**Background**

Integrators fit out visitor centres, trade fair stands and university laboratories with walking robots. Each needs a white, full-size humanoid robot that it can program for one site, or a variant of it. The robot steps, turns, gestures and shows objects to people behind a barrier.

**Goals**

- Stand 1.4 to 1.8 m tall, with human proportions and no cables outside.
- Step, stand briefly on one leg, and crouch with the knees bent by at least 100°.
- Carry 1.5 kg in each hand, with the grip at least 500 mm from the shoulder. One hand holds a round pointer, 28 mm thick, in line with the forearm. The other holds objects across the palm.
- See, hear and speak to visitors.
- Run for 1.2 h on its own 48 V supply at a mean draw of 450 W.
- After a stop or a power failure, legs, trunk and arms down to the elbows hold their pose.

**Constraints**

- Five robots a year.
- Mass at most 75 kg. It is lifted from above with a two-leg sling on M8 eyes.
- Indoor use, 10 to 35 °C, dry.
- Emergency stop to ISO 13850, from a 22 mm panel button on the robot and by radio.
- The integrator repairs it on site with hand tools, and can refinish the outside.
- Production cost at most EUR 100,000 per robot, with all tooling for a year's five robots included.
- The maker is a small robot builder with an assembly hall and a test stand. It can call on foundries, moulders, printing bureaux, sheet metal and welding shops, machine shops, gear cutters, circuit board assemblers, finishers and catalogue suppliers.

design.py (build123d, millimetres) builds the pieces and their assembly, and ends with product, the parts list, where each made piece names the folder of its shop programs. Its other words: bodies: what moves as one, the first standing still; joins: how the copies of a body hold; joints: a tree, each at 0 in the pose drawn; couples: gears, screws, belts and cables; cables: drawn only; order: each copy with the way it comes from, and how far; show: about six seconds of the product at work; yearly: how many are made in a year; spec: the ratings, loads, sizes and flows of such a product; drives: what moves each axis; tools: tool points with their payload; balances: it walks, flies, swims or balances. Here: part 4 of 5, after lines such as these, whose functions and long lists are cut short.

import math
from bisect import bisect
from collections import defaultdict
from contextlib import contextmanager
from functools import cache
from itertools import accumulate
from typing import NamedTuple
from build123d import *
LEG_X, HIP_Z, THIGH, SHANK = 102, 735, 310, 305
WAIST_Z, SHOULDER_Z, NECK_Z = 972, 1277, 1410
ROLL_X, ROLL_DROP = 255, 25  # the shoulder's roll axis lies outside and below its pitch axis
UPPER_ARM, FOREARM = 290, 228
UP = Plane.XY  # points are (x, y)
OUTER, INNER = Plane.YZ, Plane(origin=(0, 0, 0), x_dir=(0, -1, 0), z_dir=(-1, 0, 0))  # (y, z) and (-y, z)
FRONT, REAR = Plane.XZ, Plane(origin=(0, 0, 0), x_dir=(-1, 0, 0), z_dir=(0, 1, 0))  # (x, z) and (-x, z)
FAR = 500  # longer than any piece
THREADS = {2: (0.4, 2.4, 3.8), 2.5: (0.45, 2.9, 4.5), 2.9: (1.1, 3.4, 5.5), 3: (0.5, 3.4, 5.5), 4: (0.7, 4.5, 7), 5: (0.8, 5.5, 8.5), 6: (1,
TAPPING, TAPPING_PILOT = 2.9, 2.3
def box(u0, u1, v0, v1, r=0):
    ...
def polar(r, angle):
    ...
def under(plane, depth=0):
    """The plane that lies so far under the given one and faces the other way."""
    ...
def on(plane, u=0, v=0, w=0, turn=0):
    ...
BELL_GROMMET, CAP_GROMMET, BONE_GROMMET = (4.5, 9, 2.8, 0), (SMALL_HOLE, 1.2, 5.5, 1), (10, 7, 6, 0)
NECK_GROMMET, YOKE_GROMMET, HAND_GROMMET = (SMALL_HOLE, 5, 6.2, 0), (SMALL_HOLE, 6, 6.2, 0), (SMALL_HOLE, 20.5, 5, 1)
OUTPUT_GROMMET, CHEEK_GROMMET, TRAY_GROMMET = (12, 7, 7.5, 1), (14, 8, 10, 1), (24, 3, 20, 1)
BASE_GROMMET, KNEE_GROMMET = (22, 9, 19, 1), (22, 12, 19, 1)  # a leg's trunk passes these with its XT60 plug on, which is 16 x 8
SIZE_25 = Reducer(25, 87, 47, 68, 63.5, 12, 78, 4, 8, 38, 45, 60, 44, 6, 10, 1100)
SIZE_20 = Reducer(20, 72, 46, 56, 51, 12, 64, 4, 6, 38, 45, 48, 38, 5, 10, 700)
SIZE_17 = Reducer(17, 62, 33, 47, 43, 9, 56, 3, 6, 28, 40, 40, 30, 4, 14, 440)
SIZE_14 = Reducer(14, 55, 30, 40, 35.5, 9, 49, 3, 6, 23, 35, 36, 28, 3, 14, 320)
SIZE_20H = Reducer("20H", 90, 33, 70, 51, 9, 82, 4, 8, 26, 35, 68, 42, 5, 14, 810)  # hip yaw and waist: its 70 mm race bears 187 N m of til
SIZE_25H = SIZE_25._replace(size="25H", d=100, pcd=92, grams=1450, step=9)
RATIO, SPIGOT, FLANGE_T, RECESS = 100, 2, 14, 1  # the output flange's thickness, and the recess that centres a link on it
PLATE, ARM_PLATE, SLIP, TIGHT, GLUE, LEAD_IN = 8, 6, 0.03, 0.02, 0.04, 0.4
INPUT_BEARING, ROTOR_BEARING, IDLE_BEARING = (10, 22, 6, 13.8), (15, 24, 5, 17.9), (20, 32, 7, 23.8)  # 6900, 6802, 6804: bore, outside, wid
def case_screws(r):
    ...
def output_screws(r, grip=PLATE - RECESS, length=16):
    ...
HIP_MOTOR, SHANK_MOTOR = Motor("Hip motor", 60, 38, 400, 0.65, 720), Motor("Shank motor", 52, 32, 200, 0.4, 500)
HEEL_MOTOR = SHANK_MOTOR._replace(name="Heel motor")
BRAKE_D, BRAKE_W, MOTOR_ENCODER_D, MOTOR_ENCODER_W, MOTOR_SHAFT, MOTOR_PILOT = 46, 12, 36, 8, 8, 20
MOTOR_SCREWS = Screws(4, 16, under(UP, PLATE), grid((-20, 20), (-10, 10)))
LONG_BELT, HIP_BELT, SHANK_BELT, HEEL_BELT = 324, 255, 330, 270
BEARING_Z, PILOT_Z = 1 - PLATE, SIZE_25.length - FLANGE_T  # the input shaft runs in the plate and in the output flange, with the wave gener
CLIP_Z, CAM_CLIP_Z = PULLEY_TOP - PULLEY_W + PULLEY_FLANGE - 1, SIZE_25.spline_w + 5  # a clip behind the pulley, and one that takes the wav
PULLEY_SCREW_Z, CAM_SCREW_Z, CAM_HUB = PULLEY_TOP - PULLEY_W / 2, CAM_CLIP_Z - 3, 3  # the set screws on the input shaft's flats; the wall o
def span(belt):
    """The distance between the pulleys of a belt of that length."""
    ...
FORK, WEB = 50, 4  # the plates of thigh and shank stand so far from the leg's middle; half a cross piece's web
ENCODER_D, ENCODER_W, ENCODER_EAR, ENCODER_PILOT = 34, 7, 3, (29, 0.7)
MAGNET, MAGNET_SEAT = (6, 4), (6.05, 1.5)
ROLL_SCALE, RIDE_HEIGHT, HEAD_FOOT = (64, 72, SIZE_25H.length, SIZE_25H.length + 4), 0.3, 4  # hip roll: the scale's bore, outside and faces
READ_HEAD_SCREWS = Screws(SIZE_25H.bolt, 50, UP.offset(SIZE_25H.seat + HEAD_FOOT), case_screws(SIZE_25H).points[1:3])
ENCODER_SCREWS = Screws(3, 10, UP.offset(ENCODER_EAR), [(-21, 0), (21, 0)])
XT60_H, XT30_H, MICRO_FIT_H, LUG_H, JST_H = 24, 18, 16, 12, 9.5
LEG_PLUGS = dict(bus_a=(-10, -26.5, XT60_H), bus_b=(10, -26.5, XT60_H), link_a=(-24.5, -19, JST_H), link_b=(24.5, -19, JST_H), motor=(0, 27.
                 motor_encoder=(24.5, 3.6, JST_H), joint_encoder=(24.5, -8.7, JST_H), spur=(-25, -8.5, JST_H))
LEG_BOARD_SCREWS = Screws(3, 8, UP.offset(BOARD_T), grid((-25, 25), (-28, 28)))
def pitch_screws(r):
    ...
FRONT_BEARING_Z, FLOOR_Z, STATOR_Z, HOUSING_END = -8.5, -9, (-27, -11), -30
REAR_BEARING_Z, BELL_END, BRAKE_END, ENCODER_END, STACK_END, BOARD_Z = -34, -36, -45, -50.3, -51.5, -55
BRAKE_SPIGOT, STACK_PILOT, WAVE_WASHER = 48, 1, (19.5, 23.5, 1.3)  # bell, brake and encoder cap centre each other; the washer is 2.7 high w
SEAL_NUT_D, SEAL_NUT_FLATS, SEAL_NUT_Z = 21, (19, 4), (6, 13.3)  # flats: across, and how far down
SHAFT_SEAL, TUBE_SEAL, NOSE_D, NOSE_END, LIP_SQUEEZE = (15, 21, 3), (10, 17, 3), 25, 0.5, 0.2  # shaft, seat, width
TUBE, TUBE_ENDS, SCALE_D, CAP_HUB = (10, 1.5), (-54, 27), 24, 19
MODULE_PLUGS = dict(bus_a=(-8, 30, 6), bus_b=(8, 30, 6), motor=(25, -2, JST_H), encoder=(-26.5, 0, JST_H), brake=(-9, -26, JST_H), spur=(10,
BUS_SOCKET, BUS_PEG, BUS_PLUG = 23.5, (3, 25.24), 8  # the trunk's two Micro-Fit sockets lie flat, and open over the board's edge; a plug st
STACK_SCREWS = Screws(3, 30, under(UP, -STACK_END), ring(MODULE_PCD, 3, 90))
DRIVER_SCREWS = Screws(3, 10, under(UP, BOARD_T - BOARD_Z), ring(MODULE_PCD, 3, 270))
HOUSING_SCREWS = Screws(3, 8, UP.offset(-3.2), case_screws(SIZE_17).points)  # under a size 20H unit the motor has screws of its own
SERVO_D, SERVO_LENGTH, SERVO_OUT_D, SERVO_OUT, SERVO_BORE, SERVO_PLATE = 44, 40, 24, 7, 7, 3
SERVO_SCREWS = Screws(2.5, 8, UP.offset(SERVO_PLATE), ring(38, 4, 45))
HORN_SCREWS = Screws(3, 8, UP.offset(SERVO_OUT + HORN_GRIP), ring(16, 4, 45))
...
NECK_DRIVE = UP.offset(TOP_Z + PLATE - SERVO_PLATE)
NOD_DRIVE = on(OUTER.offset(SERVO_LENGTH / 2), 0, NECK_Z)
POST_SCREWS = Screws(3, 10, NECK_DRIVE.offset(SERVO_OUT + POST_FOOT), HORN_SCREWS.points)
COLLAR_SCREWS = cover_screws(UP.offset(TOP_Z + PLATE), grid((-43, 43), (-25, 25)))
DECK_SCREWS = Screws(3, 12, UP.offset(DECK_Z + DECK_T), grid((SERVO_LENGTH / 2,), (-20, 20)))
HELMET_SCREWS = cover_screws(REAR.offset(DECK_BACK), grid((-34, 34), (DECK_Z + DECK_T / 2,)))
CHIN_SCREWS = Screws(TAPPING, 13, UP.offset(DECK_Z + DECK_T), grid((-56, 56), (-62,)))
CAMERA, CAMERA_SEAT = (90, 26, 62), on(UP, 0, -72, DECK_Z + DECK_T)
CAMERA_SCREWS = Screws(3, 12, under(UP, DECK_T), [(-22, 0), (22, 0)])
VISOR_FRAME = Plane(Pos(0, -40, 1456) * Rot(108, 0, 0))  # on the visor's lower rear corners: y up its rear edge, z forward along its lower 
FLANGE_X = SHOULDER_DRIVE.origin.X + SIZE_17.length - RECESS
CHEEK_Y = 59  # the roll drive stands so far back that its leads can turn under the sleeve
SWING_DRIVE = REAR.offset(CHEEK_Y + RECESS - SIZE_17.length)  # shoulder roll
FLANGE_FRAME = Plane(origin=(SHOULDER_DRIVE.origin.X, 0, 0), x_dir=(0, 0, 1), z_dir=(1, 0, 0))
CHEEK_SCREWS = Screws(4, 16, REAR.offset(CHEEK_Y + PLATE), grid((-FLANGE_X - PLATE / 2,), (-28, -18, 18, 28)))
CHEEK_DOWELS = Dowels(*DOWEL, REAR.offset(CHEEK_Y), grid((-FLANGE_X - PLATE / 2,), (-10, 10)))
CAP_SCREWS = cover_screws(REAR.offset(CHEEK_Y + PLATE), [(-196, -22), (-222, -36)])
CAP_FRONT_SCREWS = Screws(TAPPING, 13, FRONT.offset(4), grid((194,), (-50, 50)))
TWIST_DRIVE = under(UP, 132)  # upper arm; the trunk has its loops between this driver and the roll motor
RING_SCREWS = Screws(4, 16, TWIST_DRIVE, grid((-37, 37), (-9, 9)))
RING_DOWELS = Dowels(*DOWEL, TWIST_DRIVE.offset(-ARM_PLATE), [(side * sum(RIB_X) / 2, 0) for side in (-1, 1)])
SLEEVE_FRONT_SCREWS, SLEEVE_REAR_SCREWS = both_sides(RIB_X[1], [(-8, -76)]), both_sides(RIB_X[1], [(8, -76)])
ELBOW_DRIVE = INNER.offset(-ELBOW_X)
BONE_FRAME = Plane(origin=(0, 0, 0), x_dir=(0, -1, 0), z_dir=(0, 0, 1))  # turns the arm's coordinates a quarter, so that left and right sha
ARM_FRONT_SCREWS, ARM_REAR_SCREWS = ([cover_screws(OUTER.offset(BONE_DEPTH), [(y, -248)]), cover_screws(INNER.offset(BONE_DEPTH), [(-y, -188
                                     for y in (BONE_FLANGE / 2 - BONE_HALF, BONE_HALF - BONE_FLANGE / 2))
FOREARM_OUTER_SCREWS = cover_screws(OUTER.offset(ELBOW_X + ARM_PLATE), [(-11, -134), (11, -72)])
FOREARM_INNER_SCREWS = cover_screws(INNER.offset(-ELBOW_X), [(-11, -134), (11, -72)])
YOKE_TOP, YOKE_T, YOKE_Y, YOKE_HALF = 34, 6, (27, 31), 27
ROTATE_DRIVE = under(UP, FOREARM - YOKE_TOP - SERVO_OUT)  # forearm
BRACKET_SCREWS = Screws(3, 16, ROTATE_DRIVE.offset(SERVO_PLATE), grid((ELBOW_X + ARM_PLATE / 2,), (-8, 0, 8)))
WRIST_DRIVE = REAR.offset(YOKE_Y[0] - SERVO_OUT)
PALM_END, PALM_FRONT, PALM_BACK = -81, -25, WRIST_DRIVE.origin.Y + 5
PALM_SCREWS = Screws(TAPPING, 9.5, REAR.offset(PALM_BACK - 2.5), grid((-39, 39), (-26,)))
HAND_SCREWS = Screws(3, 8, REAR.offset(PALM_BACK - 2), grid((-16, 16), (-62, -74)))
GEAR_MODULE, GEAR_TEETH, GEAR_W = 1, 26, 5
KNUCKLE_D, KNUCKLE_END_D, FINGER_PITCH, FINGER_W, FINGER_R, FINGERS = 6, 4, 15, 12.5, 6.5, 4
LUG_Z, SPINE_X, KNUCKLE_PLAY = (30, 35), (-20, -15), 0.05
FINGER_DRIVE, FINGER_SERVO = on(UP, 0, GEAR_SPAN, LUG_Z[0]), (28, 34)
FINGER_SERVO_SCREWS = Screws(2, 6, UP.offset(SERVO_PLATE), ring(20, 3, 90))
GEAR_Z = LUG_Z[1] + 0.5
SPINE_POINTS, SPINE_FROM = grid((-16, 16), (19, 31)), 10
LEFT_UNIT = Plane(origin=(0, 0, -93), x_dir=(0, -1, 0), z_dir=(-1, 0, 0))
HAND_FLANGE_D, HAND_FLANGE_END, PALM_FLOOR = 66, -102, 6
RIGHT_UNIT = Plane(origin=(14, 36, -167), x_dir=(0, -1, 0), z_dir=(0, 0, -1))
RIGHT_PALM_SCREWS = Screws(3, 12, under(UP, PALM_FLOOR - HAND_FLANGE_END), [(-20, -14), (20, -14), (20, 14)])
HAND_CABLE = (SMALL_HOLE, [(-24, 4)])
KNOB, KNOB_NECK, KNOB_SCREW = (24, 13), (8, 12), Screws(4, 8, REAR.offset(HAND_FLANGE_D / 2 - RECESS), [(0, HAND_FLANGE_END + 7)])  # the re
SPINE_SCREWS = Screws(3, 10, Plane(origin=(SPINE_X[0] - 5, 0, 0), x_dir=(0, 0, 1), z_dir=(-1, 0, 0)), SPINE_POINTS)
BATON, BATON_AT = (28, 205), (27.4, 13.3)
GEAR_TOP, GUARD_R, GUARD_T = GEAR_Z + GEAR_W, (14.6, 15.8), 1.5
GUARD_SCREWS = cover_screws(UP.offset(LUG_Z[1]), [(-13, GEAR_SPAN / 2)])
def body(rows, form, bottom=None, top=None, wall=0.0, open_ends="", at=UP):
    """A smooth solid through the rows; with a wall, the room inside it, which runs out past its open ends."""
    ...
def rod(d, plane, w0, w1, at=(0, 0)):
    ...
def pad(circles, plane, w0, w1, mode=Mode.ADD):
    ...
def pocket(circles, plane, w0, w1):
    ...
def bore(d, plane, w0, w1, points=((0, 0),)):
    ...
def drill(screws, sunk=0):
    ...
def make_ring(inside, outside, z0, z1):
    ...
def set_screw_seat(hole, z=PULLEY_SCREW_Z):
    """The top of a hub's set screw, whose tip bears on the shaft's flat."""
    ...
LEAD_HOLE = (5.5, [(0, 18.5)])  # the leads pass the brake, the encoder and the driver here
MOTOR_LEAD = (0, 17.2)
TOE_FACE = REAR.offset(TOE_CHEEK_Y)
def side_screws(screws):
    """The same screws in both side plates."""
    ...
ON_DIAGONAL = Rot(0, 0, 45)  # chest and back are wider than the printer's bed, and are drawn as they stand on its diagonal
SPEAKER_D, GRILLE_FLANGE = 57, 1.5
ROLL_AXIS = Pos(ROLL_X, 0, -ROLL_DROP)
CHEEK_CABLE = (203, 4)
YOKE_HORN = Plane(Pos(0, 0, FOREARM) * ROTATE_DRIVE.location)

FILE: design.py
@cache
def make_right_palm():
    """The back of the right hand, with its thumb; drawn in the finger unit's frame."""
    here, back, knuckles = RIGHT_UNIT.location.inverse(), SPINE_X[0], -LUG_Z[1] - 1
    foot, top, (y, x, _) = RIGHT_UNIT.origin.Z - HAND_FLANGE_END, GEAR_TOP, RIGHT_UNIT.origin
    rim = x - HAND_FLANGE_D / 2 + 1
    with BuildPart() as palm:
        add(rod(HAND_FLANGE_D - 2, UP, foot, foot + PALM_FLOOR, (x, y)))
        pad([(rim, foot), (rim + 12, foot), (rim + 12, foot + PALM_FLOOR), (back, knuckles), (back, top), (back - 2.5, top - 2.5, 2.5), (back + 5, knuckles, 10)], FRONT, -y - 21, 7)
        pocket([(-8, knuckles), (SPINE_FROM + 2, top + 1), (-8, top + 1)], OUTER, -FAR, FAR)
        pad([(x + 4, foot + 1), (x + 23, foot + 1), (x + 24, -22, 8), (x + 12, -14, 8)], FRONT, -y - 22, -y - 15)
        # A hood over the finger servo's lead; the finger bracket slides in beside it
        pad([(rim + 6, foot + 1), (x + 2, foot + 1), (x + 2, -47), (18.5, -7), (18.5, 0), (back - 4, 0), (back - 4, knuckles)], FRONT, -y - 30, -y - 15)
        pocket([(17, foot + PALM_FLOOR), (35.5, foot + PALM_FLOOR), (35.5, -48), (16, -8), (15, -8), (15, knuckles - 2)], FRONT, -y - 27.5, -y - 17)
        pocket(box(back, 15.8, knuckles, FAR), FRONT, -y - 27.5, -y - 14)
        bore(HAND_CABLE[0], Plane(here), HAND_FLANGE_END - PALM_FLOOR, HAND_FLANGE_END, HAND_CABLE[1])
        drill(RIGHT_PALM_SCREWS.at(here), sunk=60)  # one is reached through the hood
        drill(SPINE_SCREWS)
    return palm.part


def make_standoff():
    return make_ring(3, STANDOFF[0], 0, STANDOFF[1])


def make_roll_scale():
    return make_ring(*ROLL_SCALE)


# ================================================================ putting it together
PLACES, BODIES, STEPS = defaultdict(list), defaultdict(list), [[]]
JOINS, JOINTS, COUPLES, DRIVES, CABLES, SEATS, GROMMETS = [], [], [], [], [], {}, {}


class Seat(NamedTuple):
    """A place on a body. On the robot's right side (side = -1) the left side's sizes are mirrored."""
    body: str
    place: Location
    side: int = 1

    def at(self, where):
        plane = where if isinstance(where, Plane) else Plane(where)
        if self.side < 0:
            (x, y, z), (ux, uy, uz), (wx, wy, wz) = plane.origin, plane.x_dir, plane.z_dir
            plane = Plane(origin=(-x, y, z), x_dir=(ux, -uy, -uz), z_dir=(-wx, wy, wz))
        return self._replace(place=self.place * plane.location)

    def of(self, body):
        return self._replace(body=body)

    def point(self, x=0, y=0, z=0):
        return [round(v, 3) for v in (self.place * Pos(self.side * x, y, z)).position]

    def way(self, x, y, z):
        return [round(v, 6) for v in ((self.place * Pos(self.side * x, y, z)).position - self.place.position).normalized()]

    def axis(self, x, y, z):
        return [self.side * v for v in self.way(x, y, z)]

    def hand(self, name):
        return f"{'Left' if self.side > 0 else 'Right'} {name}"


X, Y, Z = (1, 0, 0), (0, 1, 0), (0, 0, 1)
NX, NY, NZ = (-1, 0, 0), (0, -1, 0), (0, 0, -1)


def copy_of(piece, seat):
    PLACES[piece].append(seat.place)
    name = f"{piece}-{len(PLACES[piece])}"
    BODIES[seat.body].append(name)
    return name


def step(copies, seat=None, way=None, travel=0, **more):
    STEPS[-1].append({"put": copies, **({"from": seat.way(*way), "travel": travel} if way and STEPS[-1] else {}), **more})
    return copies


def put(piece, seat, way=Z, travel=60):
    return step([copy_of(piece, seat)], seat, way, travel)[0]


def screw_in(seat, *sets):
    for s in sets:
        name = f"Tapping screw {s.length}" if s.d == TAPPING else f"Screw M{s.d}x{s.length}"
        step([copy_of(name, seat.at(on(s.plane, *p))) for p in s.points], seat.at(s.plane), Z, s.length + 2)


def screw_in_past(seat, s, aside, travel):
    """A circle of screws whose heads come down so far aside, round a rim that overhangs them; the driver's bit passes it straight."""
    for p in s.points:
        moves = ((s.length + 2, Z), (aside, (*p, 0)), (travel, Z))
        step([copy_of(f"Screw M{s.d}x{s.length}", seat.at(on(s.plane, *p)))], path=[[far * v for v in seat.at(s.plane).way(*way)] for far, way in moves])


def pin_in(seat, host, dowels):
    pins = [copy_of(f"Dowel {dowels.d}x{dowels.length}", seat.at(on(dowels.plane, *p, -dowels.depth))) for p in dowels.points]
    JOINS.extend([pin, host, "press"] for pin in step(pins, seat.at(dowels.plane), Z, dowels.length + 4))


def last(piece):
    return f"{piece}-{len(PLACES[piece])}"


@contextmanager
def group(name, seat, way, travel, off=None):
    """What is put inside is built aside, and then comes in as one. off: where it halts before it is pushed onto its dowels."""
    STEPS.append([])
    yield
    steps = STEPS.pop()
    STEPS[-1].append({"group": name, "steps": steps})
    if off:
        step([f"@{name}"], path=[list(off), [travel * v for v in seat.way(*way)]])
    else:
        step([f"@{name}"], seat, way, travel)


def hinge(name, parent, child, axis, limits=None, posed=0):
    joint = {"name": name, "type": "hinge", "on": parent.body, "moves": child.body, "at": child.point(), "axis": child.axis(*axis)}
    JOINTS.append({**joint, "range": [v - posed for v in limits]} if limits else joint)


def link(name, parent, offset, axis, limits, posed=0):
    seat = parent.at(Pos(*offset) * Location((0, 0, 0), axis, posed)).of(name)
    hinge(name, parent, seat, axis, limits, posed)
    SEATS[name] = seat
    return seat


def drive(joint, by, rating, brake=False):
    DRIVES.append({"joint": joint, "by": by, **dict(zip(("rated", "peak", "speed"), rating)), "brake": brake})


def bearing(name, fixed, turning, way, travel=12):
    return step([copy_of(f"{name} outer ring", fixed), copy_of(f"{name} inner ring", turning)], fixed, way, travel)


def grommet(host, face, sizes):
    name = "Grommet {:g}x{:g}".format(*sizes)
    GROMMETS[name] = sizes
    JOINS.append([put(name, face, Z, sizes[1] + 2), host, "press"])


def fit_reducer(joint, r, case, output, left_open=()):
    """Fixes the wave generator on its shaft's flat, by a nut in a module, by set screw and clip in a leg; then the rest of the unit slides over it and is bolted down."""
    spindle = case.of(f"{joint} input")
    cam = put(f"Wave generator {r.size}", spindle, Z, 42)
    if r.hollow:
        with group(f"{joint} seal nut", spindle, Z, 10):
            nut = put("Seal nut", spindle)
            JOINS.append([put("Tube seal", spindle.at(Pos(0, 0, SEAL_NUT_Z[1] - TUBE_SEAL[2])), Z, 6), nut, "press"])
    else:
        put("Set screw", spindle.at(set_screw_seat(r.shaft, CAM_SCREW_Z)), Z, 8)
        put("Shaft clip", spindle.at(Pos(0, 0, CAM_CLIP_Z)), NY, 16)
    parts = {"Circular spline": case, "Output bearing": case, "Output seal": case, "Output flange": output, "Flexspline": output}
    *_, cup = step([copy_of(f"{part} {r.size}", seat) for part, seat in parts.items()], case, Z, r.length)
    screw_in(case, case_screws(r)._replace(points=[p for p in case_screws(r).points if p not in left_open]))
    hinge(f"{joint} input", case, spindle, Z)
    way = next(j for j in JOINTS if j["name"] == joint)
    sense = math.copysign(1, sum(a * b for a, b in zip(way["axis"], case.axis(*Z)))) * (1 if way["on"] == case.body else -1)
    COUPLES.append({"follows": f"{joint} input", "drive": joint, "ratio": -RATIO * sense, "between": [cam, cup], "unit": True})


def belt_drive(joint, r, m, belt, case, output, rating, turned=0, left_open=()):
    """Builds a leg drive on its plate: end cap, input shaft, reducer, pilot bearing, motor, pulleys and belt."""
    spindle, along = case.of(f"{joint} input"), case.at(Rot(0, 0, turned))
    motor = along.at(Pos(0, span(belt)))
    with group(f"{joint} input cap", case, Z, 12):
        cap = put(f"Input cap {r.size}".removesuffix("H"), case)
        outer, inner = bearing("Input bearing", case.at(Pos(0, 0, BEARING_Z)), spindle.at(Pos(0, 0, BEARING_Z)), NZ)
    shaft = put("Input shaft", spindle, Z, 30)
    fit_reducer(joint, r, case, output, left_open)
    pilot = bearing("Pilot bearing", output.at(Pos(0, 0, PILOT_Z)), spindle.at(Pos(0, 0, PILOT_Z)), Z, 18)
    big = put("Reducer pulley", spindle, NZ, 20)
    put("Set screw", spindle.at(set_screw_seat(INPUT_BEARING[0])), Z, 16)
    put("Shaft clip", spindle.at(Pos(0, 0, CLIP_Z)), NY, 20)
    parts = [(f"{m.name} stator", motor), (f"{m.name} rotor", motor.of(f"{joint} motor")), (f"{m.name} encoder", motor), (f"{m.name} brake", motor)]
    stator, rotor, *_ = step([copy_of(*p) for p in parts], motor, Z, 25)
    screw_in(motor, MOTOR_SCREWS)
    small = put("Motor pulley", motor.of(f"{joint} motor"), NZ, 20)
    put("Set screw", motor.of(f"{joint} motor").at(set_screw_seat(MOTOR_SHAFT)), Z, 12)
    loop, = step([copy_of(f"Belt {belt}", along)], in_place="wound")  # a closed belt, slid over the big pulley's open end with the motor moved in, and then tensioned
    JOINS.extend([[outer, cap, "press"], [inner, shaft, "press"], [pilot[1], shaft, "press"]])
    hinge(f"{joint} motor", case, motor.of(f"{joint} motor"), Z)
    COUPLES.append({"follows": f"{joint} motor", "drive": f"{joint} input", "between": [small, big], "belt": loop})
    drive(joint, [stator, rotor], rating, True)
    SEATS[f"{joint} motor"] = motor


def module(joint, r, case, output, rating, turned=0):
    """Builds a coaxial module on its plate: the motor from behind, the reducer from the front, then tube, encoder and driver."""
    case, motor = case.at(Rot(0, 0, turned)), SIZE_17 if r is SIZE_20H else r
    spindle = case.of(f"{joint} input")
    with group(f"{joint} motor", case, NZ, 55 if r is SIZE_20H else 25):
        housing = put(f"Motor housing {motor.size}", case)
        stator = put(f"Stator {motor.size}", case, NZ, 22)
        with group(f"{joint} rotor", case, NZ, 42):
            shaft = put("Rotor shaft", spindle)
            rotor = put(f"Rotor {motor.size}", spindle, Z, 40)
            front = bearing("Rotor bearing", case.at(Pos(0, 0, FRONT_BEARING_Z)), spindle.at(Pos(0, 0, FRONT_BEARING_Z)), Z, 20)
            rear = bearing("Rotor bearing", case.at(Pos(0, 0, REAR_BEARING_Z)), spindle.at(Pos(0, 0, REAR_BEARING_Z)), NZ, 22)
        seal = put("Shaft seal", case.at(Pos(0, 0, NOSE_END - SHAFT_SEAL[2])), Z, 16)
        put("Wave washer", case, NZ, 16)
        bell = put("End bell", case, NZ, 24)
        grommet(bell, case.at(under(on(UP, *MOTOR_LEAD), STACK_PILOT - BELL_END)), BELL_GROMMET)
        step([copy_of("Module brake", case), copy_of("Brake disc", spindle)], case, NZ, 16)
        with group(f"{joint} scale nut", spindle, NZ, 8):
            nut = put("Scale nut", spindle)
            scale = put("Motor scale", spindle, NZ, 5)
    if r is SIZE_20H:
        screw_in(case, HOUSING_SCREWS)
    fit_reducer(joint, r, case, output)
    with group(f"{joint} tube", output, NZ, 90):
        tube = put("Cable tube", output)
        outer_scale = put("Output scale", output, NZ, 8)
    with group(f"{joint} encoder", case, NZ, 14):
        cap = put("Encoder cap", case)
        grommet(cap, case.at(under(on(UP, *LEAD_HOLE[1][0]), -STACK_END)), CAP_GROMMET)
        head = put("Ring encoder", case, Z, 8)
    screw_in(case, STACK_SCREWS)
    steady = bearing("Tube bearing", case.at(Pos(0, 0, TUBE_ENDS[0])), output.at(Pos(0, 0, TUBE_ENDS[0])), NZ, 6)
    step([copy_of("Spacer", case.at(on(under(UP, -STACK_END), *p))) for p in DRIVER_SCREWS.points], case, NZ, 6)
    put("Module driver", case.at(under(UP, -BOARD_Z)), Z, 16)
    screw_in(case, DRIVER_SCREWS)
    glued = ((stator, housing), (rotor, shaft), (head, cap), (scale, nut), (outer_scale, tube))  # each pair is changed as one spare part
    pressed = ((front[1], shaft), (rear[1], shaft), (steady[1], tube), (seal, housing))
    JOINS.extend([*([*parts, "glue"] for parts in glued), *([*parts, "press"] for parts in pressed)])
    drive(joint, [stator, rotor], rating, True)
    SEATS[f"{joint} module"] = case


def servo(joint, case, output, rating):
    drive(joint, step([copy_of("Servo", case), copy_of("Servo output", output)], case, NZ, 20), rating)
    screw_in(case, SERVO_SCREWS)
    SEATS[f"{joint} servo"] = case


def leg_driver(name, seat, plate):
    JOINS.append([put("Thermal pad", seat, Z, 10), plate, "glue"])
    put("Leg driver", seat, Z, 10)
    screw_in(seat, LEG_BOARD_SCREWS)
    SEATS[f"{name} driver"] = seat


def cover(piece, seat, way, travel, *screws):
    name = put(piece, seat, way, travel)
    screw_in(seat, *screws)
    return name


# Ratings at the joint: rated and peak N m, degrees a second; within the reducer's rating, and within the motor's through its gearing at 70%.
HIP_YAW, HIP_ROLL, HIP_PITCH, KNEE, ANKLE_PITCH, ANKLE_ROLL = (31, 50, 150), (67, 120, 150), (67, 130, 200), (67, 160, 230), (40, 105, 200), (40, 70, 150)
WAIST, SHOULDER, ARM_TWIST, ELBOW, WRIST, NECK, GRIP = (31, 50, 90), (31, 45, 120), (10, 20, 150), (10, 25, 150), (4, 8, 180), (3, 4, 120), (1.5, 3, 180)
POSE = {1: (0, 5.5, -8, 0, 4, 0), -1: (52, 2, 9, 66, 105, 36)}


def trunnion(joint, r, output, fork):
    """The trunnion of the idle side takes its bearing on the press, and then bolts a cross piece to its pitch reducer."""
    journal = output.at(Pos(0, 0, 2 * FORK))
    with group(f"{joint} trunnion", output, Z, 12):
        pin = put(f"Trunnion {r.size}", output)
        _, inner = bearing("Idle bearing", journal.of(fork.body), journal, Z)
        magnet = put("Encoder magnet", journal.at(Pos(0, 0, IDLE_BEARING[2] - MAGNET_SEAT[1])), Z, 8)
    if r.out_pcd - THREADS[r.out_bolt][2] > IDLE_BEARING[1]:
        screw_in(output, pitch_screws(r))
    else:
        screw_in_past(output, pitch_screws(r), 3, 60)
    JOINS.extend([[inner, pin, "press"], [magnet, pin, "glue"]])


def toe_bearing(plate, face, turning):
    seat = face.at(Pos(0, 0, -INPUT_BEARING[2]))
    outer, inner = bearing("Input bearing", seat, seat.of(turning), Z)
    JOINS.append([outer, plate, "press"])
    return inner


def encoder(joint, face):
    cover("Joint encoder", face.at(under(UP, PLATE)), Z, 10, ENCODER_SCREWS)
    SEATS[f"{joint} encoder"] = face.at(under(UP, PLATE))


def build_foot(hand, ankle, foot):
    roll, own = hand("ankle roll"), foot.hand
    sole = put(own("sole plate"), foot)
    cover("Force sensor", foot, Z, 10, SOLE_SCREWS)
    JOINS.append([put(own("sole pad"), foot, NZ, 8), sole, "glue"])
    leg_driver(roll, foot.at(SOLE_BOARD), sole)
    pin_in(foot, cover("Ankle base", foot, Z, 12, SENSOR_SCREWS), TOE_DOWELS)
    with group(hand("heel"), foot, Y, 20):
        put(own("heel cheek"), foot)
        output = foot.of(ankle.body).at(HEEL_DRIVE)
        belt_drive(roll, SIZE_20, HEEL_MOTOR, HEEL_BELT, foot.at(HEEL_DRIVE), output, ANKLE_ROLL, HEEL_MOTOR_TURN)
        cross = put("Ankle cross", ankle, NY, 12)
        screw_in(output, output_screws(SIZE_20))
        pin = put("Toe pin", ankle.at(FRONT.offset(TOE_PIN_Y)), Z, 24)
        JOINS.extend([[pin, cross, "press"], [put("Encoder magnet", ankle.at(FRONT.offset(TOE_PIN_Y + TOE_PIN[1] - MAGNET_SEAT[1])), Z, 8), pin, "glue"]])
        cover("Ankle shroud", ankle, Z, 60, ANKLE_SHROUD_SCREWS)
    screw_in(foot, HEEL_SCREWS)
    with group(hand("toe cheek"), foot, NY, 16):
        JOINS.append([toe_bearing(put("Toe cheek", foot), foot.at(TOE_FACE), ankle.body), pin, "press"])
    screw_in(foot, TOE_SCREWS)
    encoder(roll, foot.at(TOE_FACE))
    put(own("outer foot cover"), foot, X, 120)
    put(own("inner foot cover"), foot, NX, 120)
    screw_in(foot, DOME_SCREWS, HEEL_COVER_SCREWS)


def build_leg(pelvis, side):
    """Hip yaw, hip roll and ankle roll have their whole inward range only while the other leg is out of the way."""
    hand = pelvis._replace(side=side).hand
    fork = link(hand("hip yaw"), pelvis, (side * LEG_X, 0, HIP_Z), (0, 0, side), (-40, 40))
    cross = link(hand("hip roll"), fork, (0, 0, 0), (0, -side, 0), (-30, 30))
    thigh = link(hand("hip pitch"), cross, (0, 0, 0), NX, (-40, 65))
    shank = link(hand("knee"), thigh, (0, 0, -THIGH), X, (0, KNEE_RANGE))
    ankle = link(hand("ankle pitch"), shank, (0, 0, -SHANK), NX, (-55, 45))
    foot = link(hand("ankle roll"), ankle, (0, 0, 0), (0, -side, 0), (-30, 30))._replace(side=side)
    module(fork.body, SIZE_20H, fork.of(pelvis.body).at(YAW_DRIVE), fork.at(YAW_DRIVE), HIP_YAW, turned=180)
    pin_in(fork, cover("Hip fork", fork, NZ, 12, output_screws(SIZE_20H, FORK_ROOF - RECESS).at(YAW_DRIVE.location)), FORK_DOWELS)
    second = thigh.at(HALF_TURN)
    idle_face = on(INNER.offset(-FORK), 0, -THIGH)
    with group(hand("leg"), fork, NZ, 90, off=(0, FORK_DOWELS.length - FORK_DOWELS.depth + 0.5, 0)):
        put("Hip cheek", fork)
        belt_drive(cross.body, SIZE_25H, HIP_MOTOR, HIP_BELT, fork.at(ROLL_DRIVE), cross.at(ROLL_DRIVE), HIP_ROLL, left_open=READ_HEAD_SCREWS.points)
        cover("Roll read head", fork.at(ROLL_DRIVE), Z, 14, READ_HEAD_SCREWS)
        with group(hand("hip cross"), cross, NY, 12):
            JOINS.append([put("Hip cross", cross), put("Roll scale", cross.at(ROLL_DRIVE), NZ, 8), "glue"])
        screw_in(cross.at(ROLL_DRIVE), output_screws(SIZE_25))
        cover("Hip shroud", cross, Z, 130, HIP_SHROUD_SCREWS)
        with group(hand("thigh, hip side"), thigh, X, 110):
            plate = put("Thigh plate", thigh)
            belt_drive(thigh.body, SIZE_25, HIP_MOTOR, LONG_BELT, thigh.at(HIP_DRIVE), cross.at(HIP_DRIVE), HIP_PITCH)
            leg_driver(shank.body, thigh.at(THIGH_BOARD), plate)
            with group(hand("thigh web"), thigh, NX, 10):
                web = put("Thigh web", thigh)
                for edge in (thigh, second):
                    pin_in(edge, web, WEB_DOWELS)
            screw_in(thigh, WEB_SCREWS)
            cover("Leg bridge", thigh.at(THIGH_BRIDGE), NX, 10, BRIDGE_SCREWS)
        trunnion(thigh.body, SIZE_25, cross.at(HIP_DRIVE), thigh)
        with group(hand("thigh, knee side"), thigh, NX, 125):
            plate = put("Thigh plate", second)
            belt_drive(shank.body, SIZE_25, HIP_MOTOR, LONG_BELT, second.at(HIP_DRIVE), shank.at(KNEE_DRIVE), KNEE)
            leg_driver(thigh.body, second.at(THIGH_BOARD), plate)
            grommet(put("Knee connector", shank, X, 12), shank.at(under(on(UP, *KNEE_WAY), -CONNECTOR_Z[0])), KNEE_GROMMET)
            trunnion(shank.body, SIZE_25, shank.at(KNEE_DRIVE), thigh)
            step([copy_of("Knee shell", shank)], path=[[0, 0, 2], [110, 0, 0]])
            screw_in(shank, KNEE_SHELL_SCREWS)
        screw_in(second, WEB_SCREWS, BRIDGE_SCREWS.at(THIGH_BRIDGE))
        encoder(shank.body, thigh.at(idle_face))
        encoder(thigh.body, second.at(idle_face))
        with group(hand("lower leg"), shank, NZ, 20):
            build_foot(hand, ankle, foot)
            drive_frame, idle_frame = on(ANKLE_DRIVE, 0, -SHANK), on(OUTER.offset(-FORK), 0, -SHANK)
            with group(hand("shank, drive side"), shank, X, 110):
                put("Shank drive plate", shank)
                belt_drive(ankle.body, SIZE_20, SHANK_MOTOR, SHANK_BELT, shank.at(drive_frame), ankle.at(ANKLE_DRIVE), ANKLE_PITCH, SHANK_MOTOR_TURN)
                cover("Leg bridge", shank.at(SHANK_BRIDGE), NX, 10, BRIDGE_SCREWS)
            trunnion(ankle.body, SIZE_20, ankle.at(ANKLE_DRIVE), shank)
            with group(hand("shank, idle side"), shank, NX, 20):
                leg_driver(ankle.body, shank.at(SHANK_BOARD), put("Shank idle plate", shank))
            screw_in(shank.at(SHANK_BRIDGE * Rot(0, 0, 180)), BRIDGE_SCREWS)
            encoder(ankle.body, shank.at(idle_frame))
        for dowels in CONNECTOR_DOWELS:
            pin_in(shank, last("Knee connector"), dowels)
        screw_in(shank, CONNECTOR_SCREWS)
        screw_in(shank._replace(side=-1), CONNECTOR_SCREWS)
        step([copy_of("Shank front", shank)], path=[[0, -24, 0], [0, -30, 22], [0, -130, 0]])
        screw_in(shank, *SHANK_FRONT_SCREWS)
        step([copy_of("Shank rear", shank)], path=[[0, 14, 0], [0, 100, 70]])
        screw_in(shank, *SHANK_REAR_SCREWS)
        cover("Thigh front", thigh, NY, 90, *THIGH_FRONT_SCREWS)
        cover("Thigh rear", thigh, Y, 140, *THIGH_REAR_SCREWS)
        cover("Knee drive cover", thigh, NX, 40, KNEE_COVER_SCREWS[1])
        cover("Knee idle cover", thigh, X, 40, KNEE_COVER_SCREWS[0])
    screw_in(fork, FORK_SCREWS)
    cover("Hip hood", fork, Y, 100, HOOD_SCREWS)
    cover("Hip cup", fork, NY, 115, CUP_SCREWS)


def build_fingers(name, unit, kind):
    """A servo turns the knuckle shaft with its four fingers through a pair of gears."""
    fingers = link(name, unit, (0, 0, 0), NZ, (-12, 70))
    motor = unit.at(FINGER_DRIVE)
    pinion = motor.of(f"{name} servo").at(Rot(0, 0, 180 / GEAR_TEETH))
    JOINS.append([put("Finger bracket", unit), put("Knuckle bush", unit, NZ, 8), "glue"])
    case, shaft = step([copy_of("Finger servo", motor), copy_of("Finger servo shaft", pinion)], path=[[14 * v for v in unit.way(*NZ)], [40 * v for v in unit.way(*X)]])
    screw_in(motor, FINGER_SERVO_SCREWS)
    blades = [put(f"{kind} finger", fingers.at(Pos(0, 0, FINGER_PITCH * (k - (FINGERS - 1) / 2))), NY, 20) for k in range(FINGERS)]
    pin = put("Knuckle shaft", fingers, Z, 85)
    wheel = put("Finger gear", fingers.at(Pos(0, 0, GEAR_Z)), Z, 10)
    driver = put("Finger gear", pinion.at(Pos(0, 0, GEAR_Z - LUG_Z[0])), Z, 10)
    cover(f"{kind} finger guard", unit, Z, 10, GUARD_SCREWS)
    JOINS.extend([*([part, pin, "glue"] for part in (*blades, wheel)), [driver, shaft, "glue"]])
    hinge(pinion.body, unit, pinion, Z)
    COUPLES.append({"follows": pinion.body, "drive": name, "ratio": 1, "between": [driver, wheel]})
    drive(name, [case, shaft], GRIP)
    SEATS[pinion.body] = motor


def build_hand(hand):
    put("Palm plate", hand)
    servo(hand.body, hand.at(WRIST_DRIVE), SEATS[hand.hand("forearm")].at(WRIST_DRIVE), WRIST)
    cover("Palm cover", hand, NY, 50, PALM_SCREWS)
    if hand.side > 0:
        with group("Left finger unit", hand, NZ, 40):
            build_fingers("Left fingers", hand.at(LEFT_UNIT), "Metal")
        screw_in(hand, HAND_SCREWS)
    else:
        own = hand._replace(side=1)
        with group("Hand flange", own, NZ, 30):
            grommet(put("Hand flange", own), own.at(on(UP, *HAND_CABLE[1][0], PALM_END - 0.5)), HAND_GROMMET)
        screw_in(own, HAND_SCREWS)
        put("Right palm", own.at(RIGHT_UNIT), Z, 10)
        screw_in(own, RIGHT_PALM_SCREWS)
        with group("Right finger unit", own.at(RIGHT_UNIT), Z, 90):
            build_fingers("Right fingers", own.at(RIGHT_UNIT), "White")
        screw_in(own.at(RIGHT_UNIT), SPINE_SCREWS)
        put("Hand knob", own.at(on(KNOB_SCREW.plane, *KNOB_SCREW.points[0])), Z, KNOB_SCREW.length + 2)


def arm_links(torso, side):
    """The shoulder has the last of its inward roll only with the arm swung clear of the pelvis."""
    root = torso._replace(side=side)
    hand, pose = root.hand, POSE[side]
    shoulder = link(hand("shoulder pitch"), root, (0, 0, SHOULDER_Z), NX, (-45, 150), pose[0])
    upper = link(hand("shoulder roll"), shoulder, (ROLL_X, 0, -ROLL_DROP), NY, (-5, 90), pose[1])
    arm = link(hand("upper arm"), upper, (0, 0, 0), Z, (-90, 90), pose[2])
    forearm = link(hand("elbow"), arm, (0, 0, -UPPER_ARM), NX, (0, 120), pose[3])
    wrist = link(hand("forearm"), forearm, (0, 0, -FOREARM), NZ, (-110, 110), pose[4])
    palm = link(hand("wrist"), wrist, (0, 0, 0), NY, (-45, 45), pose[5])
    return root, shoulder, upper, arm, forearm, wrist, palm

def build_arm(root, shoulder, upper, arm, forearm, wrist, palm):
    hand, swing_output = root.hand, shoulder.at(ROLL_AXIS).at(SWING_DRIVE)
    elbow_output = arm.at(Pos(0, 0, -UPPER_ARM)).at(ELBOW_DRIVE)
    with group(hand("shoulder yoke"), shoulder, X, 10):
        grommet(put("Shoulder flange", shoulder.at(FLANGE_FRAME)), shoulder.at(OUTER.offset(FLANGE_X + PLATE)), OUTPUT_GROMMET)
        pin_in(shoulder, last("Shoulder flange"), CHEEK_DOWELS)
        cheek = cover(hand("shoulder cheek"), shoulder, Y, 10, CHEEK_SCREWS)
        grommet(cheek, shoulder.at(on(FRONT, *CHEEK_CABLE, -CHEEK_Y)), CHEEK_GROMMET)
        grommet(cheek, shoulder.at(ROLL_AXIS).at(REAR.offset(CHEEK_Y + PLATE)), OUTPUT_GROMMET)
        cover(hand("cap rear"), shoulder, Y, 75, CAP_SCREWS)
    screw_in(shoulder.at(FLANGE_FRAME), output_screws(SIZE_17))
    with group(hand("arm"), shoulder, NY, 125):
        pin_in(upper, put("Shoulder bracket", upper), RING_DOWELS)
        module(upper.body, SIZE_17, upper.at(SWING_DRIVE), swing_output, SHOULDER)
        with group(hand("arm ring"), upper, NZ, 70):
            put("Arm ring", upper)
            module(arm.body, SIZE_14, upper.at(TWIST_DRIVE), arm.at(TWIST_DRIVE), ARM_TWIST)
        screw_in(upper, RING_SCREWS)
        with group(hand("arm bone"), arm, NZ, 10):
            bone = put("Arm bone", arm.at(BONE_FRAME))
            for output in (arm.at(TWIST_DRIVE), elbow_output):
                grommet(bone, output.at(under(UP, -SIZE_14.length)), BONE_GROMMET)
        screw_in(arm.at(TWIST_DRIVE), output_screws(SIZE_14))
        with group(hand("lower arm"), arm, X, 12):
            put("Forearm plate", forearm.at(ELBOW_DRIVE))
            module(forearm.body, SIZE_14, forearm.at(ELBOW_DRIVE), elbow_output, ELBOW)
            with group(hand("forearm servo"), forearm, NZ, 45):
                put("Servo bracket", forearm.at(BONE_FRAME))
                servo(wrist.body, forearm.at(ROTATE_DRIVE), wrist.at(YOKE_HORN), WRIST)
            screw_in(forearm, BRACKET_SCREWS)
            yoke = cover("Wrist yoke", wrist, NZ, 10, HORN_SCREWS.at(YOKE_HORN.location))
            grommet(yoke, wrist.at(YOKE_HORN.offset(SERVO_OUT + YOKE_T)), YOKE_GROMMET)
            with group(hand("hand"), palm, NZ, 45):
                build_hand(palm)
            screw_in(wrist.at(WRIST_DRIVE), HORN_SCREWS)
            JOINS.extend([[put("Wrist front cover", wrist, NY, 8), yoke, "glue"], [put("Wrist rear cover", wrist.at(Rot(0, 0, 180)), NY, 8), yoke, "glue"]])
        screw_in(elbow_output, output_screws(SIZE_14))
        plain = arm._replace(side=1)
        cover("Arm sleeve front", plain, NY, 55, *ARM_FRONT_SCREWS)
        cover("Arm sleeve rear", plain, Y, 55, *ARM_REAR_SCREWS)
        cover(hand("forearm outer"), forearm, X, 80, FOREARM_OUTER_SCREWS)
        cover(hand("forearm inner"), forearm, NX, 95, FOREARM_INNER_SCREWS)
        cover("Shoulder sleeve front", upper, NY, 62, *SLEEVE_FRONT_SCREWS)
        cover("Shoulder sleeve rear", upper, Y, 55, *SLEEVE_REAR_SCREWS)
    screw_in(swing_output, output_screws(SIZE_17))
    cover(hand("cap front"), shoulder, NY, 70, CAP_FRONT_SCREWS)


def build_head(torso, neck, head):
    grommet(cover("Neck post", neck, Z, 10, POST_SCREWS), neck.at(POST_SCREWS.plane), NECK_GROMMET)
    cover("Neck collar", torso, Z, 115, COLLAR_SCREWS)
    with group("Head frame", head, NX, 12):
        put("Head bracket", head)
        servo("Neck pitch", head.at(NOD_DRIVE), neck.at(NOD_DRIVE), NECK)
        with group("Head deck", head, Z, 10):
            put("Head deck", head)
            cover("Stereo camera", head.at(CAMERA_SEAT), Z, 10, CAMERA_SCREWS)
        screw_in(head, DECK_SCREWS)
    screw_in(neck.at(NOD_DRIVE), HORN_SCREWS)
    chin = cover("Chin", head, NY, 70, CHIN_SCREWS)
    JOINS.append([put("Visor", head.at(VISOR_FRAME), (0, 1, 2), 70), chin, "glue"])
    cover("Helmet", head, Y, 170, HELMET_SCREWS)


def spine_link(name, parent, z, axis, swing):
    """Torso, neck and head are drawn in the robot's own coordinates."""
    SEATS[name] = link(name, parent, (0, 0, z), axis, (-swing, swing)).at(Pos(0, 0, -z))
    return SEATS[name]


def build_torso(torso):
    neck = spine_link("Neck yaw", torso, TOP_Z + PLATE, Z, 60)
    head = spine_link("Neck pitch", neck, NECK_Z, X, 25)
    arms = [arm_links(torso, side) for side in (1, -1)]
    base = cover("Torso base", torso, Z, 10, output_screws(SIZE_20H).at(WAIST_DRIVE.location))
    grommet(base, torso.at(UP.offset(WAIST_Z + PLATE)), OUTPUT_GROMMET)
    for p in LEG_WAYS:
        grommet(base, torso.at(on(UP, *p, WAIST_Z + PLATE)), BASE_GROMMET)
    cover("Contactor", torso.at(CONTACTOR_SEAT), Z, 20, CONTACTOR_SCREWS)
    cover("Brake resistor", torso.at(RESISTOR_SEAT), Z, 20, RESISTOR_SCREWS)
    cover("Inertial unit", torso.at(IMU_SEAT), Z, 20, IMU_SCREWS)
    cover("Battery", torso.at(BATTERY_SEAT), Z, 10, BATTERY_SCREWS)
    for root, shoulder, *_ in arms:
        pin_in(root, base, BASE_DOWELS)
        with group(root.hand("torso side"), root, X, 70):
            put("Torso side", root.at(SHOULDER_DRIVE))
            module(shoulder.body, SIZE_17, root.at(SHOULDER_DRIVE), shoulder.at(FLANGE_FRAME), SHOULDER)
        screw_in(root, BASE_SCREWS)
    step([copy_of("Battery brace", torso)], path=[[0, 0, 30], [0, -90, 0]])
    with group("Torso top", torso, Z, 50):
        put("Torso top", torso)
        servo("Neck yaw", torso.at(NECK_DRIVE), neck.at(NECK_DRIVE), NECK)
    with group("Electronics", torso, Y, 55):
        tray = put("Electronics tray", torso)
        inserts = step([copy_of("Standoff", torso.at(on(POWER_SEAT, *p, -STANDOFF[1]))) for p in POWER_SCREWS.points], torso, NY, 14)
        for screws in side_screws(TRAY_SCREWS):
            inserts = inserts + [put("Clinch nut", torso.at(under(on(screws.plane, *p), ARM_PLATE + TRAY_T)), Z, 5) for p in screws.points]
        JOINS.extend([insert, tray, "press"] for insert in inserts)
        for p in TRAY_WAYS:
            grommet(tray, torso.at(on(TRAY_FACE, *p)), TRAY_GROMMET)
        for name, seat in STOP_UNIT_SEATS.items():
            cover(name, torso.at(seat), Z, 10, STOP_UNIT_SCREWS)
        cover("Power board", torso.at(POWER_SEAT), Z, 10, POWER_SCREWS)
        for name, seat in zip(("Motion computer", "Vision computer"), COMPUTER_SEATS):
            cover(name, torso.at(seat), Z, 10, COMPUTER_SCREWS)
    for root, *_ in arms:
        screw_in(root, BRACE_SCREWS, TOP_SCREWS, TRAY_SCREWS)
    step([copy_of("Lifting eye", torso.at(Pos(*p, TOP_Z + PLATE))) for p in EYES], torso, Z, 20)
    build_head(torso, neck, head)
    diagonal = torso.at(ON_DIAGONAL.inverse())
    with group("Chest", torso, NY, 150):
        chest = put("Chest cover", diagonal)
        port = torso.at(on(SPEAKER_FACE, 0, PORT_Z))
        grille = put("Port grille", port, Z, 16)
        JOINS.extend([[grille, chest, "glue"], [put("Speaker", port.at(Pos(0, 0, GRILLE_FLANGE)), Z, 12), grille, "glue"]])
        cover("Microphone array", torso, Y, 10, MIC_SCREWS)
    with group("Back", torso, Y, 140):
        put("Back cover", diagonal)
        JOINS.append([put("Stop plate", torso, Y, 45), last("Back cover"), "glue"])
        cover("Fan", torso.at(FAN_SEAT), Z, 10, FAN_SCREWS)
        for name, seat in (("Stop button", STOP_SEAT), ("Main switch", MAIN_SEAT), ("Charge socket", CHARGE_SEAT)):
            put(name, torso.at(seat), Z, 45)
            put("Panel nut", torso.at(seat), NZ, 40)
    for root, *_ in arms:
        screw_in(root, TORSO_SCREWS)
    for arm in arms:
        build_arm(*arm)


def build_robot():
    pelvis = SEATS["Pelvis"] = Seat("Pelvis", Location())
    frame = put("Pelvis frame", pelvis)
    torso = spine_link("Waist", pelvis, WAIST_Z, Z, 45)
    module("Waist", SIZE_20H, pelvis.at(WAIST_DRIVE), torso.at(WAIST_DRIVE), WAIST)
    for side, board in zip((1, -1), PELVIS_BOARDS):
        leg_driver(pelvis._replace(side=side).hand("hip roll"), pelvis.at(board), frame)
        build_leg(pelvis, side)
    cover("Pelvis front", pelvis, NY, 125, PELVIS_FRONT_SCREWS)
    cover("Pelvis rear", pelvis, Y, 125, PELVIS_REAR_SCREWS)
    build_torso(torso)
    grip = SEATS["Right fingers"].at(Pos(*BATON_AT, RIGHT_UNIT.origin.Z - HAND_FLANGE_END + PALM_FLOOR)).of("Baton")
    put("Baton", grip, Z, 130)
    JOINTS.append({"name": "Baton", "type": "slide", "on": "Right wrist", "moves": "Baton", "at": grip.point(), "axis": grip.way(*Z), "range": [0, 130], "loose": True})


build_robot()


# ================================================================ harness
BEND, ARM_TRUNK = 3.3, 4.5  # a bend's radius in diameters; the diameter of the arms' and the pelvis's trunks
HAIRPIN, OUTWARD_HAIRPIN = (-19, 19), (31, 25)  # where a trunk comes back over a module's driver: aside, and how high
POWER, SIGNAL, COIL = "black rubber", "grey plastic", "red plastic"


def cable(d, finish, *way, shift=(0, 0, 0)):
    """A cable round corners, each of which is given on the seat named last before it."""
    corners, through = [], []
    for item in way:
        if isinstance(item, Seat):
            seat = item
        else:
            corners.append((seat.body, Vector(seat.point(*item)) + shift))
    headings = [(b - a).normalized() for (_, a), (_, b) in zip(corners, corners[1:])]
    for (owner, corner), came, goes in zip(corners, headings[:1] + headings, headings + headings[-1:]):
        reach = BEND * d * math.tan(math.radians(came.get_angle(goes)) / 2)
        spots = [(corner - came * reach, came), (corner + goes * reach, goes)] if reach > 1 else [(corner, (came + goes).normalized())]
        for spot, heading in spots:
            if not through or math.dist(through[-1][1], spot) > 0.5:  # a bend may run straight into the next
                through.append([owner, [round(v, 2) for v in spot], [round(v, 3) for v in heading]])
    CABLES.append({"d": d, "finish": finish, "through": through})


def pair(d, across, *way):
    """Two wires side by side, out and back."""
    for finish, side in ((COIL, 1), (POWER, -1)):
        cable(d, finish, *way, shift=Vector(across) * side * d / 2)


def leg_plug(joint, name):
    return SEATS[f"{joint} driver"]._replace(side=1), LEG_PLUGS[name]


def module_plug(joint, name):
    return SEATS[f"{joint} module"].at(under(UP, -BOARD_Z))._replace(side=1), MODULE_PLUGS[name]


def power_plug(name):
    return SEATS["Waist"].at(POWER_SEAT), POWER_PLUGS[name]


def leg_trunk(start, end, *way):
    """From one leg driver to the next, each named with its pair of sockets: a tail takes CAN and the run line to the small one."""
    cable(7, POWER, *leg_plug(start[0], f"bus_{start[1]}"), *way, *leg_plug(end[0], f"bus_{end[1]}"))
    for joint, socket in (start, end):
        link_tail(joint, socket)


def link_tail(joint, socket):
    board, (u, v, w) = leg_plug(joint, f"bus_{socket}")
    cable(2, SIGNAL, board, (u, v, w), (2.3 * u, v + 4, w + 3), LEG_PLUGS[f"link_{socket}"])


def upright(d, board, plug):
    """The last bend of a lead, which comes straight down into its plug."""
    return board, (*plug[:2], plug[2] + BEND * d), plug


def straight(joint, socket, reach=BEND * ARM_TRUNK):
    """A trunk leaves a module's flat socket straight through its plug, to a corner so far behind it."""
    board, (u, v, w) = module_plug(joint, socket)
    return board, (u, v, w), (u, v + BUS_PLUG + reach, w)


def hairpin(joint, socket, aside, height):
    """It then turns back over the board in a half circle."""
    *start, corner = straight(joint, socket)
    return *start, corner, (aside, corner[1], height), (aside, corner[1] - 1.6 * BEND * ARM_TRUNK, height)


def backward(way):
    return way[0], *way[:0:-1]


def wire_module(joint):
    """Each lead comes up through the board, and arches over into its plug."""
    case, (x, y) = SEATS[f"{joint} module"]._replace(side=1), LEAD_HOLE[1][0]
    for plug, d, finish, at, z in (("motor", 2.5, POWER, MOTOR_LEAD, STATOR_Z[0]), ("brake", 1.5, COIL, (x + 1.5, y + 1.2), BRAKE_END + 2), ("encoder", 1.8, SIGNAL, (x - 1.3, y + 1.1), ENCODER_END + 2)):
        cable(d, finish, case, (*at, z), (*at, BOARD_Z - JST_H - BEND * d), *upright(d, *module_plug(joint, plug)))


def wire_thigh_drive(joint):
    """Hip pitch and knee: the driver faces its motor from the other plate."""
    motor, driver, m = SEATS[f"{joint} motor"], SEATS[f"{joint} driver"], HIP_MOTOR
    cable(4, POWER, motor, (0, m.d / 2 - 3.5, m.length), driver, (-3, 27, 33), *leg_plug(joint, "motor"))
    cable(2, COIL, motor, (0, BRAKE_D / 2 - 2.5, m.length + BRAKE_W), driver, (-4, 18, 30), *leg_plug(joint, "brake"))
    cable(2.5, SIGNAL, motor, (0, 0, m.length + BRAKE_W + MOTOR_ENCODER_W), driver, (-5, -5, 29), (22, 1, 23), *leg_plug(joint, "motor_encoder"))
    cable(2.5, SIGNAL, SEATS[f"{joint} encoder"], (0, -ENCODER_D / 2, 3.5), driver, (10, -72, -11), (16, -56, 2), (25, -30, 16), (28, -15, 20), *leg_plug(joint, "joint_encoder"))


def wire_leg(side):
    """The trunk has a loop of slack under the waist, over and under the hip, and over the ankle; it goes down beside the hip roll's leads, through the fork's window."""
    hand, pelvis, torso = Seat("", None, side).hand, SEATS["Pelvis"]._replace(side=side), SEATS["Waist"]._replace(side=side)
    _, roll, hip, knee, pitch, sole = joints = [hand(j) for j in ("hip yaw", "hip roll", "hip pitch", "knee", "ankle pitch", "ankle roll")]
    fork, cross, thigh, shank, ankle, foot = (SEATS[j] for j in joints)
    own, foot = fork._replace(side=side), foot._replace(side=side)
    (inner, outer), limb = "ab"[::side], "left" if side > 0 else "right"
    cable(7, POWER, *power_plug(f"{limb}_leg"), torso, (13, 76, 1013), (*LEG_WAYS[0], 992), (*LEG_WAYS[0], 958), pelvis, (15, 76, 932), (6, 81, 875), (65, 78, 881), (52, 80, 922),
          *leg_plug(roll, f"bus_{inner}"))
    cable(2, SIGNAL, *power_plug(f"{limb}_leg"), torso, (29, 77, 1027), *power_plug(f"{limb}_link"))
    link_tail(roll, inner)
    leg_trunk((roll, outer), (hip, "b"), pelvis, (70, 76, 952), (132, 61, 948), own, (11, 47.5, 104), cross, (-15, 44, 42), (-23, 49, 10),
              thigh, (-23, 26, -24), (-21, -35, -39), (-18, -30, -74))
    leg_trunk((hip, "a"), (knee, "b"), thigh, (-16, 5, -112), (-18, 3, -147), (13, -13, -168), (19, -16, -199))
    leg_trunk((knee, "a"), (pitch, "b"), thigh, (28, 3, -226), (60, 3, -256), (34, 14, -292), shank, (23, 21, -7), (24, -5, -52), (19, -7, -110), (-16, -10, -93))
    leg_trunk((pitch, "a"), (sole, outer), shank, (-11, 10, -97), (-29, 6, -159), (-17, -2, -223), ankle, (-26, 36, 35), (-10, 24, -34), foot, (-1, 51, -49), (8, 67, -55), (24, 80, -73), (57, 69, -80))
    motor, m = SEATS[f"{roll} motor"], HIP_MOTOR
    cable(4, POWER, motor, (0, m.d / 2 - 3.5, m.length), own, (-3, 67, 115), (-2, 62, 143), pelvis, (128, 61, 905), (104, 63, 931), (71, 67, 880), *leg_plug(roll, "motor"))
    cable(2, COIL, own, (16, FORK_BACK - m.length - 6, span(HIP_BELT) + 16), (10, 63, 112), (11, 72, 130), pelvis, (104, 79, 894), (113, 75, 934), (60, 67, 861), *leg_plug(roll, "brake"))
    cable(2.5, SIGNAL, own, (-10, FORK_BACK - m.length - 16, span(HIP_BELT) + 15), (-12, 61, 117), (-3, 58, 133), pelvis, (121, 76, 905), (100, 78, 922), (38, 65, 879), *leg_plug(roll, "motor_encoder"))
    cable(2.5, SIGNAL, own, (-6, FORK_BACK - SIZE_25H.length, SIZE_25H.d / 2 - 3), (-29, 60, 56), (-32, 62, 84), (-13, 66, 117), (-7, 68, 129), pelvis, (123, 82, 910), (100, 82, 926), (56, 68, 912),
          *leg_plug(roll, "joint_encoder"))
    wire_thigh_drive(hip)
    wire_thigh_drive(knee)
    motor, driver, m = SEATS[f"{pitch} motor"], SEATS[f"{pitch} driver"], SHANK_MOTOR
    cable(3.5, POWER, motor, (0, m.d / 2, m.length - 5), shank, (16, -10, -144), (-16, -6, -136), *leg_plug(pitch, "motor"))
    cable(2, COIL, motor, (0, BRAKE_D / 2 - 2.5, m.length + BRAKE_W), shank, (-14, -14, -156), (-29, -18, -139), *leg_plug(pitch, "brake"))
    cable(2.5, SIGNAL, motor, (0, 0, m.length + BRAKE_W + MOTOR_ENCODER_W), shank, (-18, -10, -178), (-26, -12, -150), (-26, -24, -118), *leg_plug(pitch, "motor_encoder"))
    cable(2.5, SIGNAL, SEATS[f"{pitch} encoder"], (0, -ENCODER_D / 2, 3.5), shank, (-61, -9, -253), (-45, -11, -232), (-30, -8, -156), (-26, -7, -137), (-32, -26, -108), *leg_plug(pitch, "joint_encoder"))
    motor = SEATS[f"{sole} motor"]
    cable(3.5, POWER, motor, (*polar(m.d / 2, -140), m.length - 5), foot, (13, 86, -54), (46, 42, -84), (53, -8, -76), (64, -30, -83), *leg_plug(sole, "motor"))
    cable(2, COIL, motor, (*polar(BRAKE_D / 2, -150), m.length + 6), foot, (-2, 59, -101), (40, 34, -99), (48, -10, -90), (55, -54, -81), *leg_plug(sole, "brake"))
    cable(2.5, SIGNAL, motor, (*polar(MOTOR_ENCODER_D / 2, -160), m.length + BRAKE_W + 4), foot, (1, 49, -98), (40, 35, -95), (50, -1, -80), (72, -33, -78), *leg_plug(sole, "motor_encoder"))
    cable(2.5, SIGNAL, foot, (0, -115, -ENCODER_D / 2), (7, -116, -31), (25, -114, -52), (51, -88, -85), (76, -50, -84), (74, -8, -84), *leg_plug(sole, "joint_encoder"))
    cable(3, SIGNAL, foot, (*polar(SENSOR_D / 2, -60), SENSOR_Z + 6), (34, -54, -98), (46, -26, -82), (70, 0, -87), *leg_plug(sole, "spur"))


def wire_arm(side):
    torso = SEATS["Waist"]._replace(side=side)
    pitch, roll, twist, elbow, *_ = joints = [torso.hand(j) for j in ("shoulder pitch", "shoulder roll", "upper arm", "elbow", "forearm", "wrist")]
    shoulder, upper, arm, forearm, yoke, palm = (SEATS[j] for j in joints)
    servo_end, (aside, height) = ROTATE_DRIVE.origin.Z + SERVO_LENGTH, OUTWARD_HAIRPIN
    to_tube = lambda joint, bend=HAIRPIN: (*hairpin(joint, "bus_b", *bend), (0, 0, bend[1]))
    cable(ARM_TRUNK, POWER, *power_plug("left_arm" if side > 0 else "right_arm"), torso, (78, 106, 1046), (110, 72, 1082), (114, 13, 1103), (76, 0, 1190), *backward(straight(pitch, "bus_a")))
    cable(ARM_TRUNK, POWER, *to_tube(pitch), shoulder, (183, 0, 0), (198, 40, 7), (208, 77, 2), (ROLL_X, 78, -ROLL_DROP), *backward(to_tube(roll)))
    cable(ARM_TRUNK, POWER, *straight(roll, "bus_a"), *backward(hairpin(twist, "bus_a", -aside, height)))
    cable(ARM_TRUNK, POWER, *to_tube(twist, OUTWARD_HAIRPIN), arm, (0, 0, -176), (-11, 0, -202), (-21, 1, -240), (-22, 0, -UPPER_ARM), *backward(to_tube(elbow)))
    cable(3, POWER, *backward(upright(3, *module_plug(elbow, "spur"))), (21, -17, JST_H + BEND * 3), (30.5, -2, 14), (30, 40, 10), forearm, (80, -22 * side, -82), (64, 27, -104), (25, 27, -125), (12, 10, servo_end))
    cable(2.5, POWER, forearm, (-18, 0, servo_end), (-18, 0, servo_end + 22), (0, 0, servo_end + 22), yoke, (0, 0, SERVO_D / 2 + 2.4), palm, (0, -17, SERVO_D / 2 + 2.4))
    if side > 0:
        cable(2.5, POWER, palm, (0, -12, -SERVO_D / 2), (7, -10, -34), (13, -6, -51), (10, -2, -61), SEATS["Left fingers servo"], (0, 0, -FINGER_SERVO[1]))
    else:
        cable(2.5, POWER, palm._replace(side=1), (0, -12, -SERVO_D / 2), (-8, -8, -42), (*HAND_CABLE[1][0], -66), (*HAND_CABLE[1][0], -116), (-25.5, 14, -140), SEATS["Right fingers servo"], (0, 12, -FINGER_SERVO[1]))
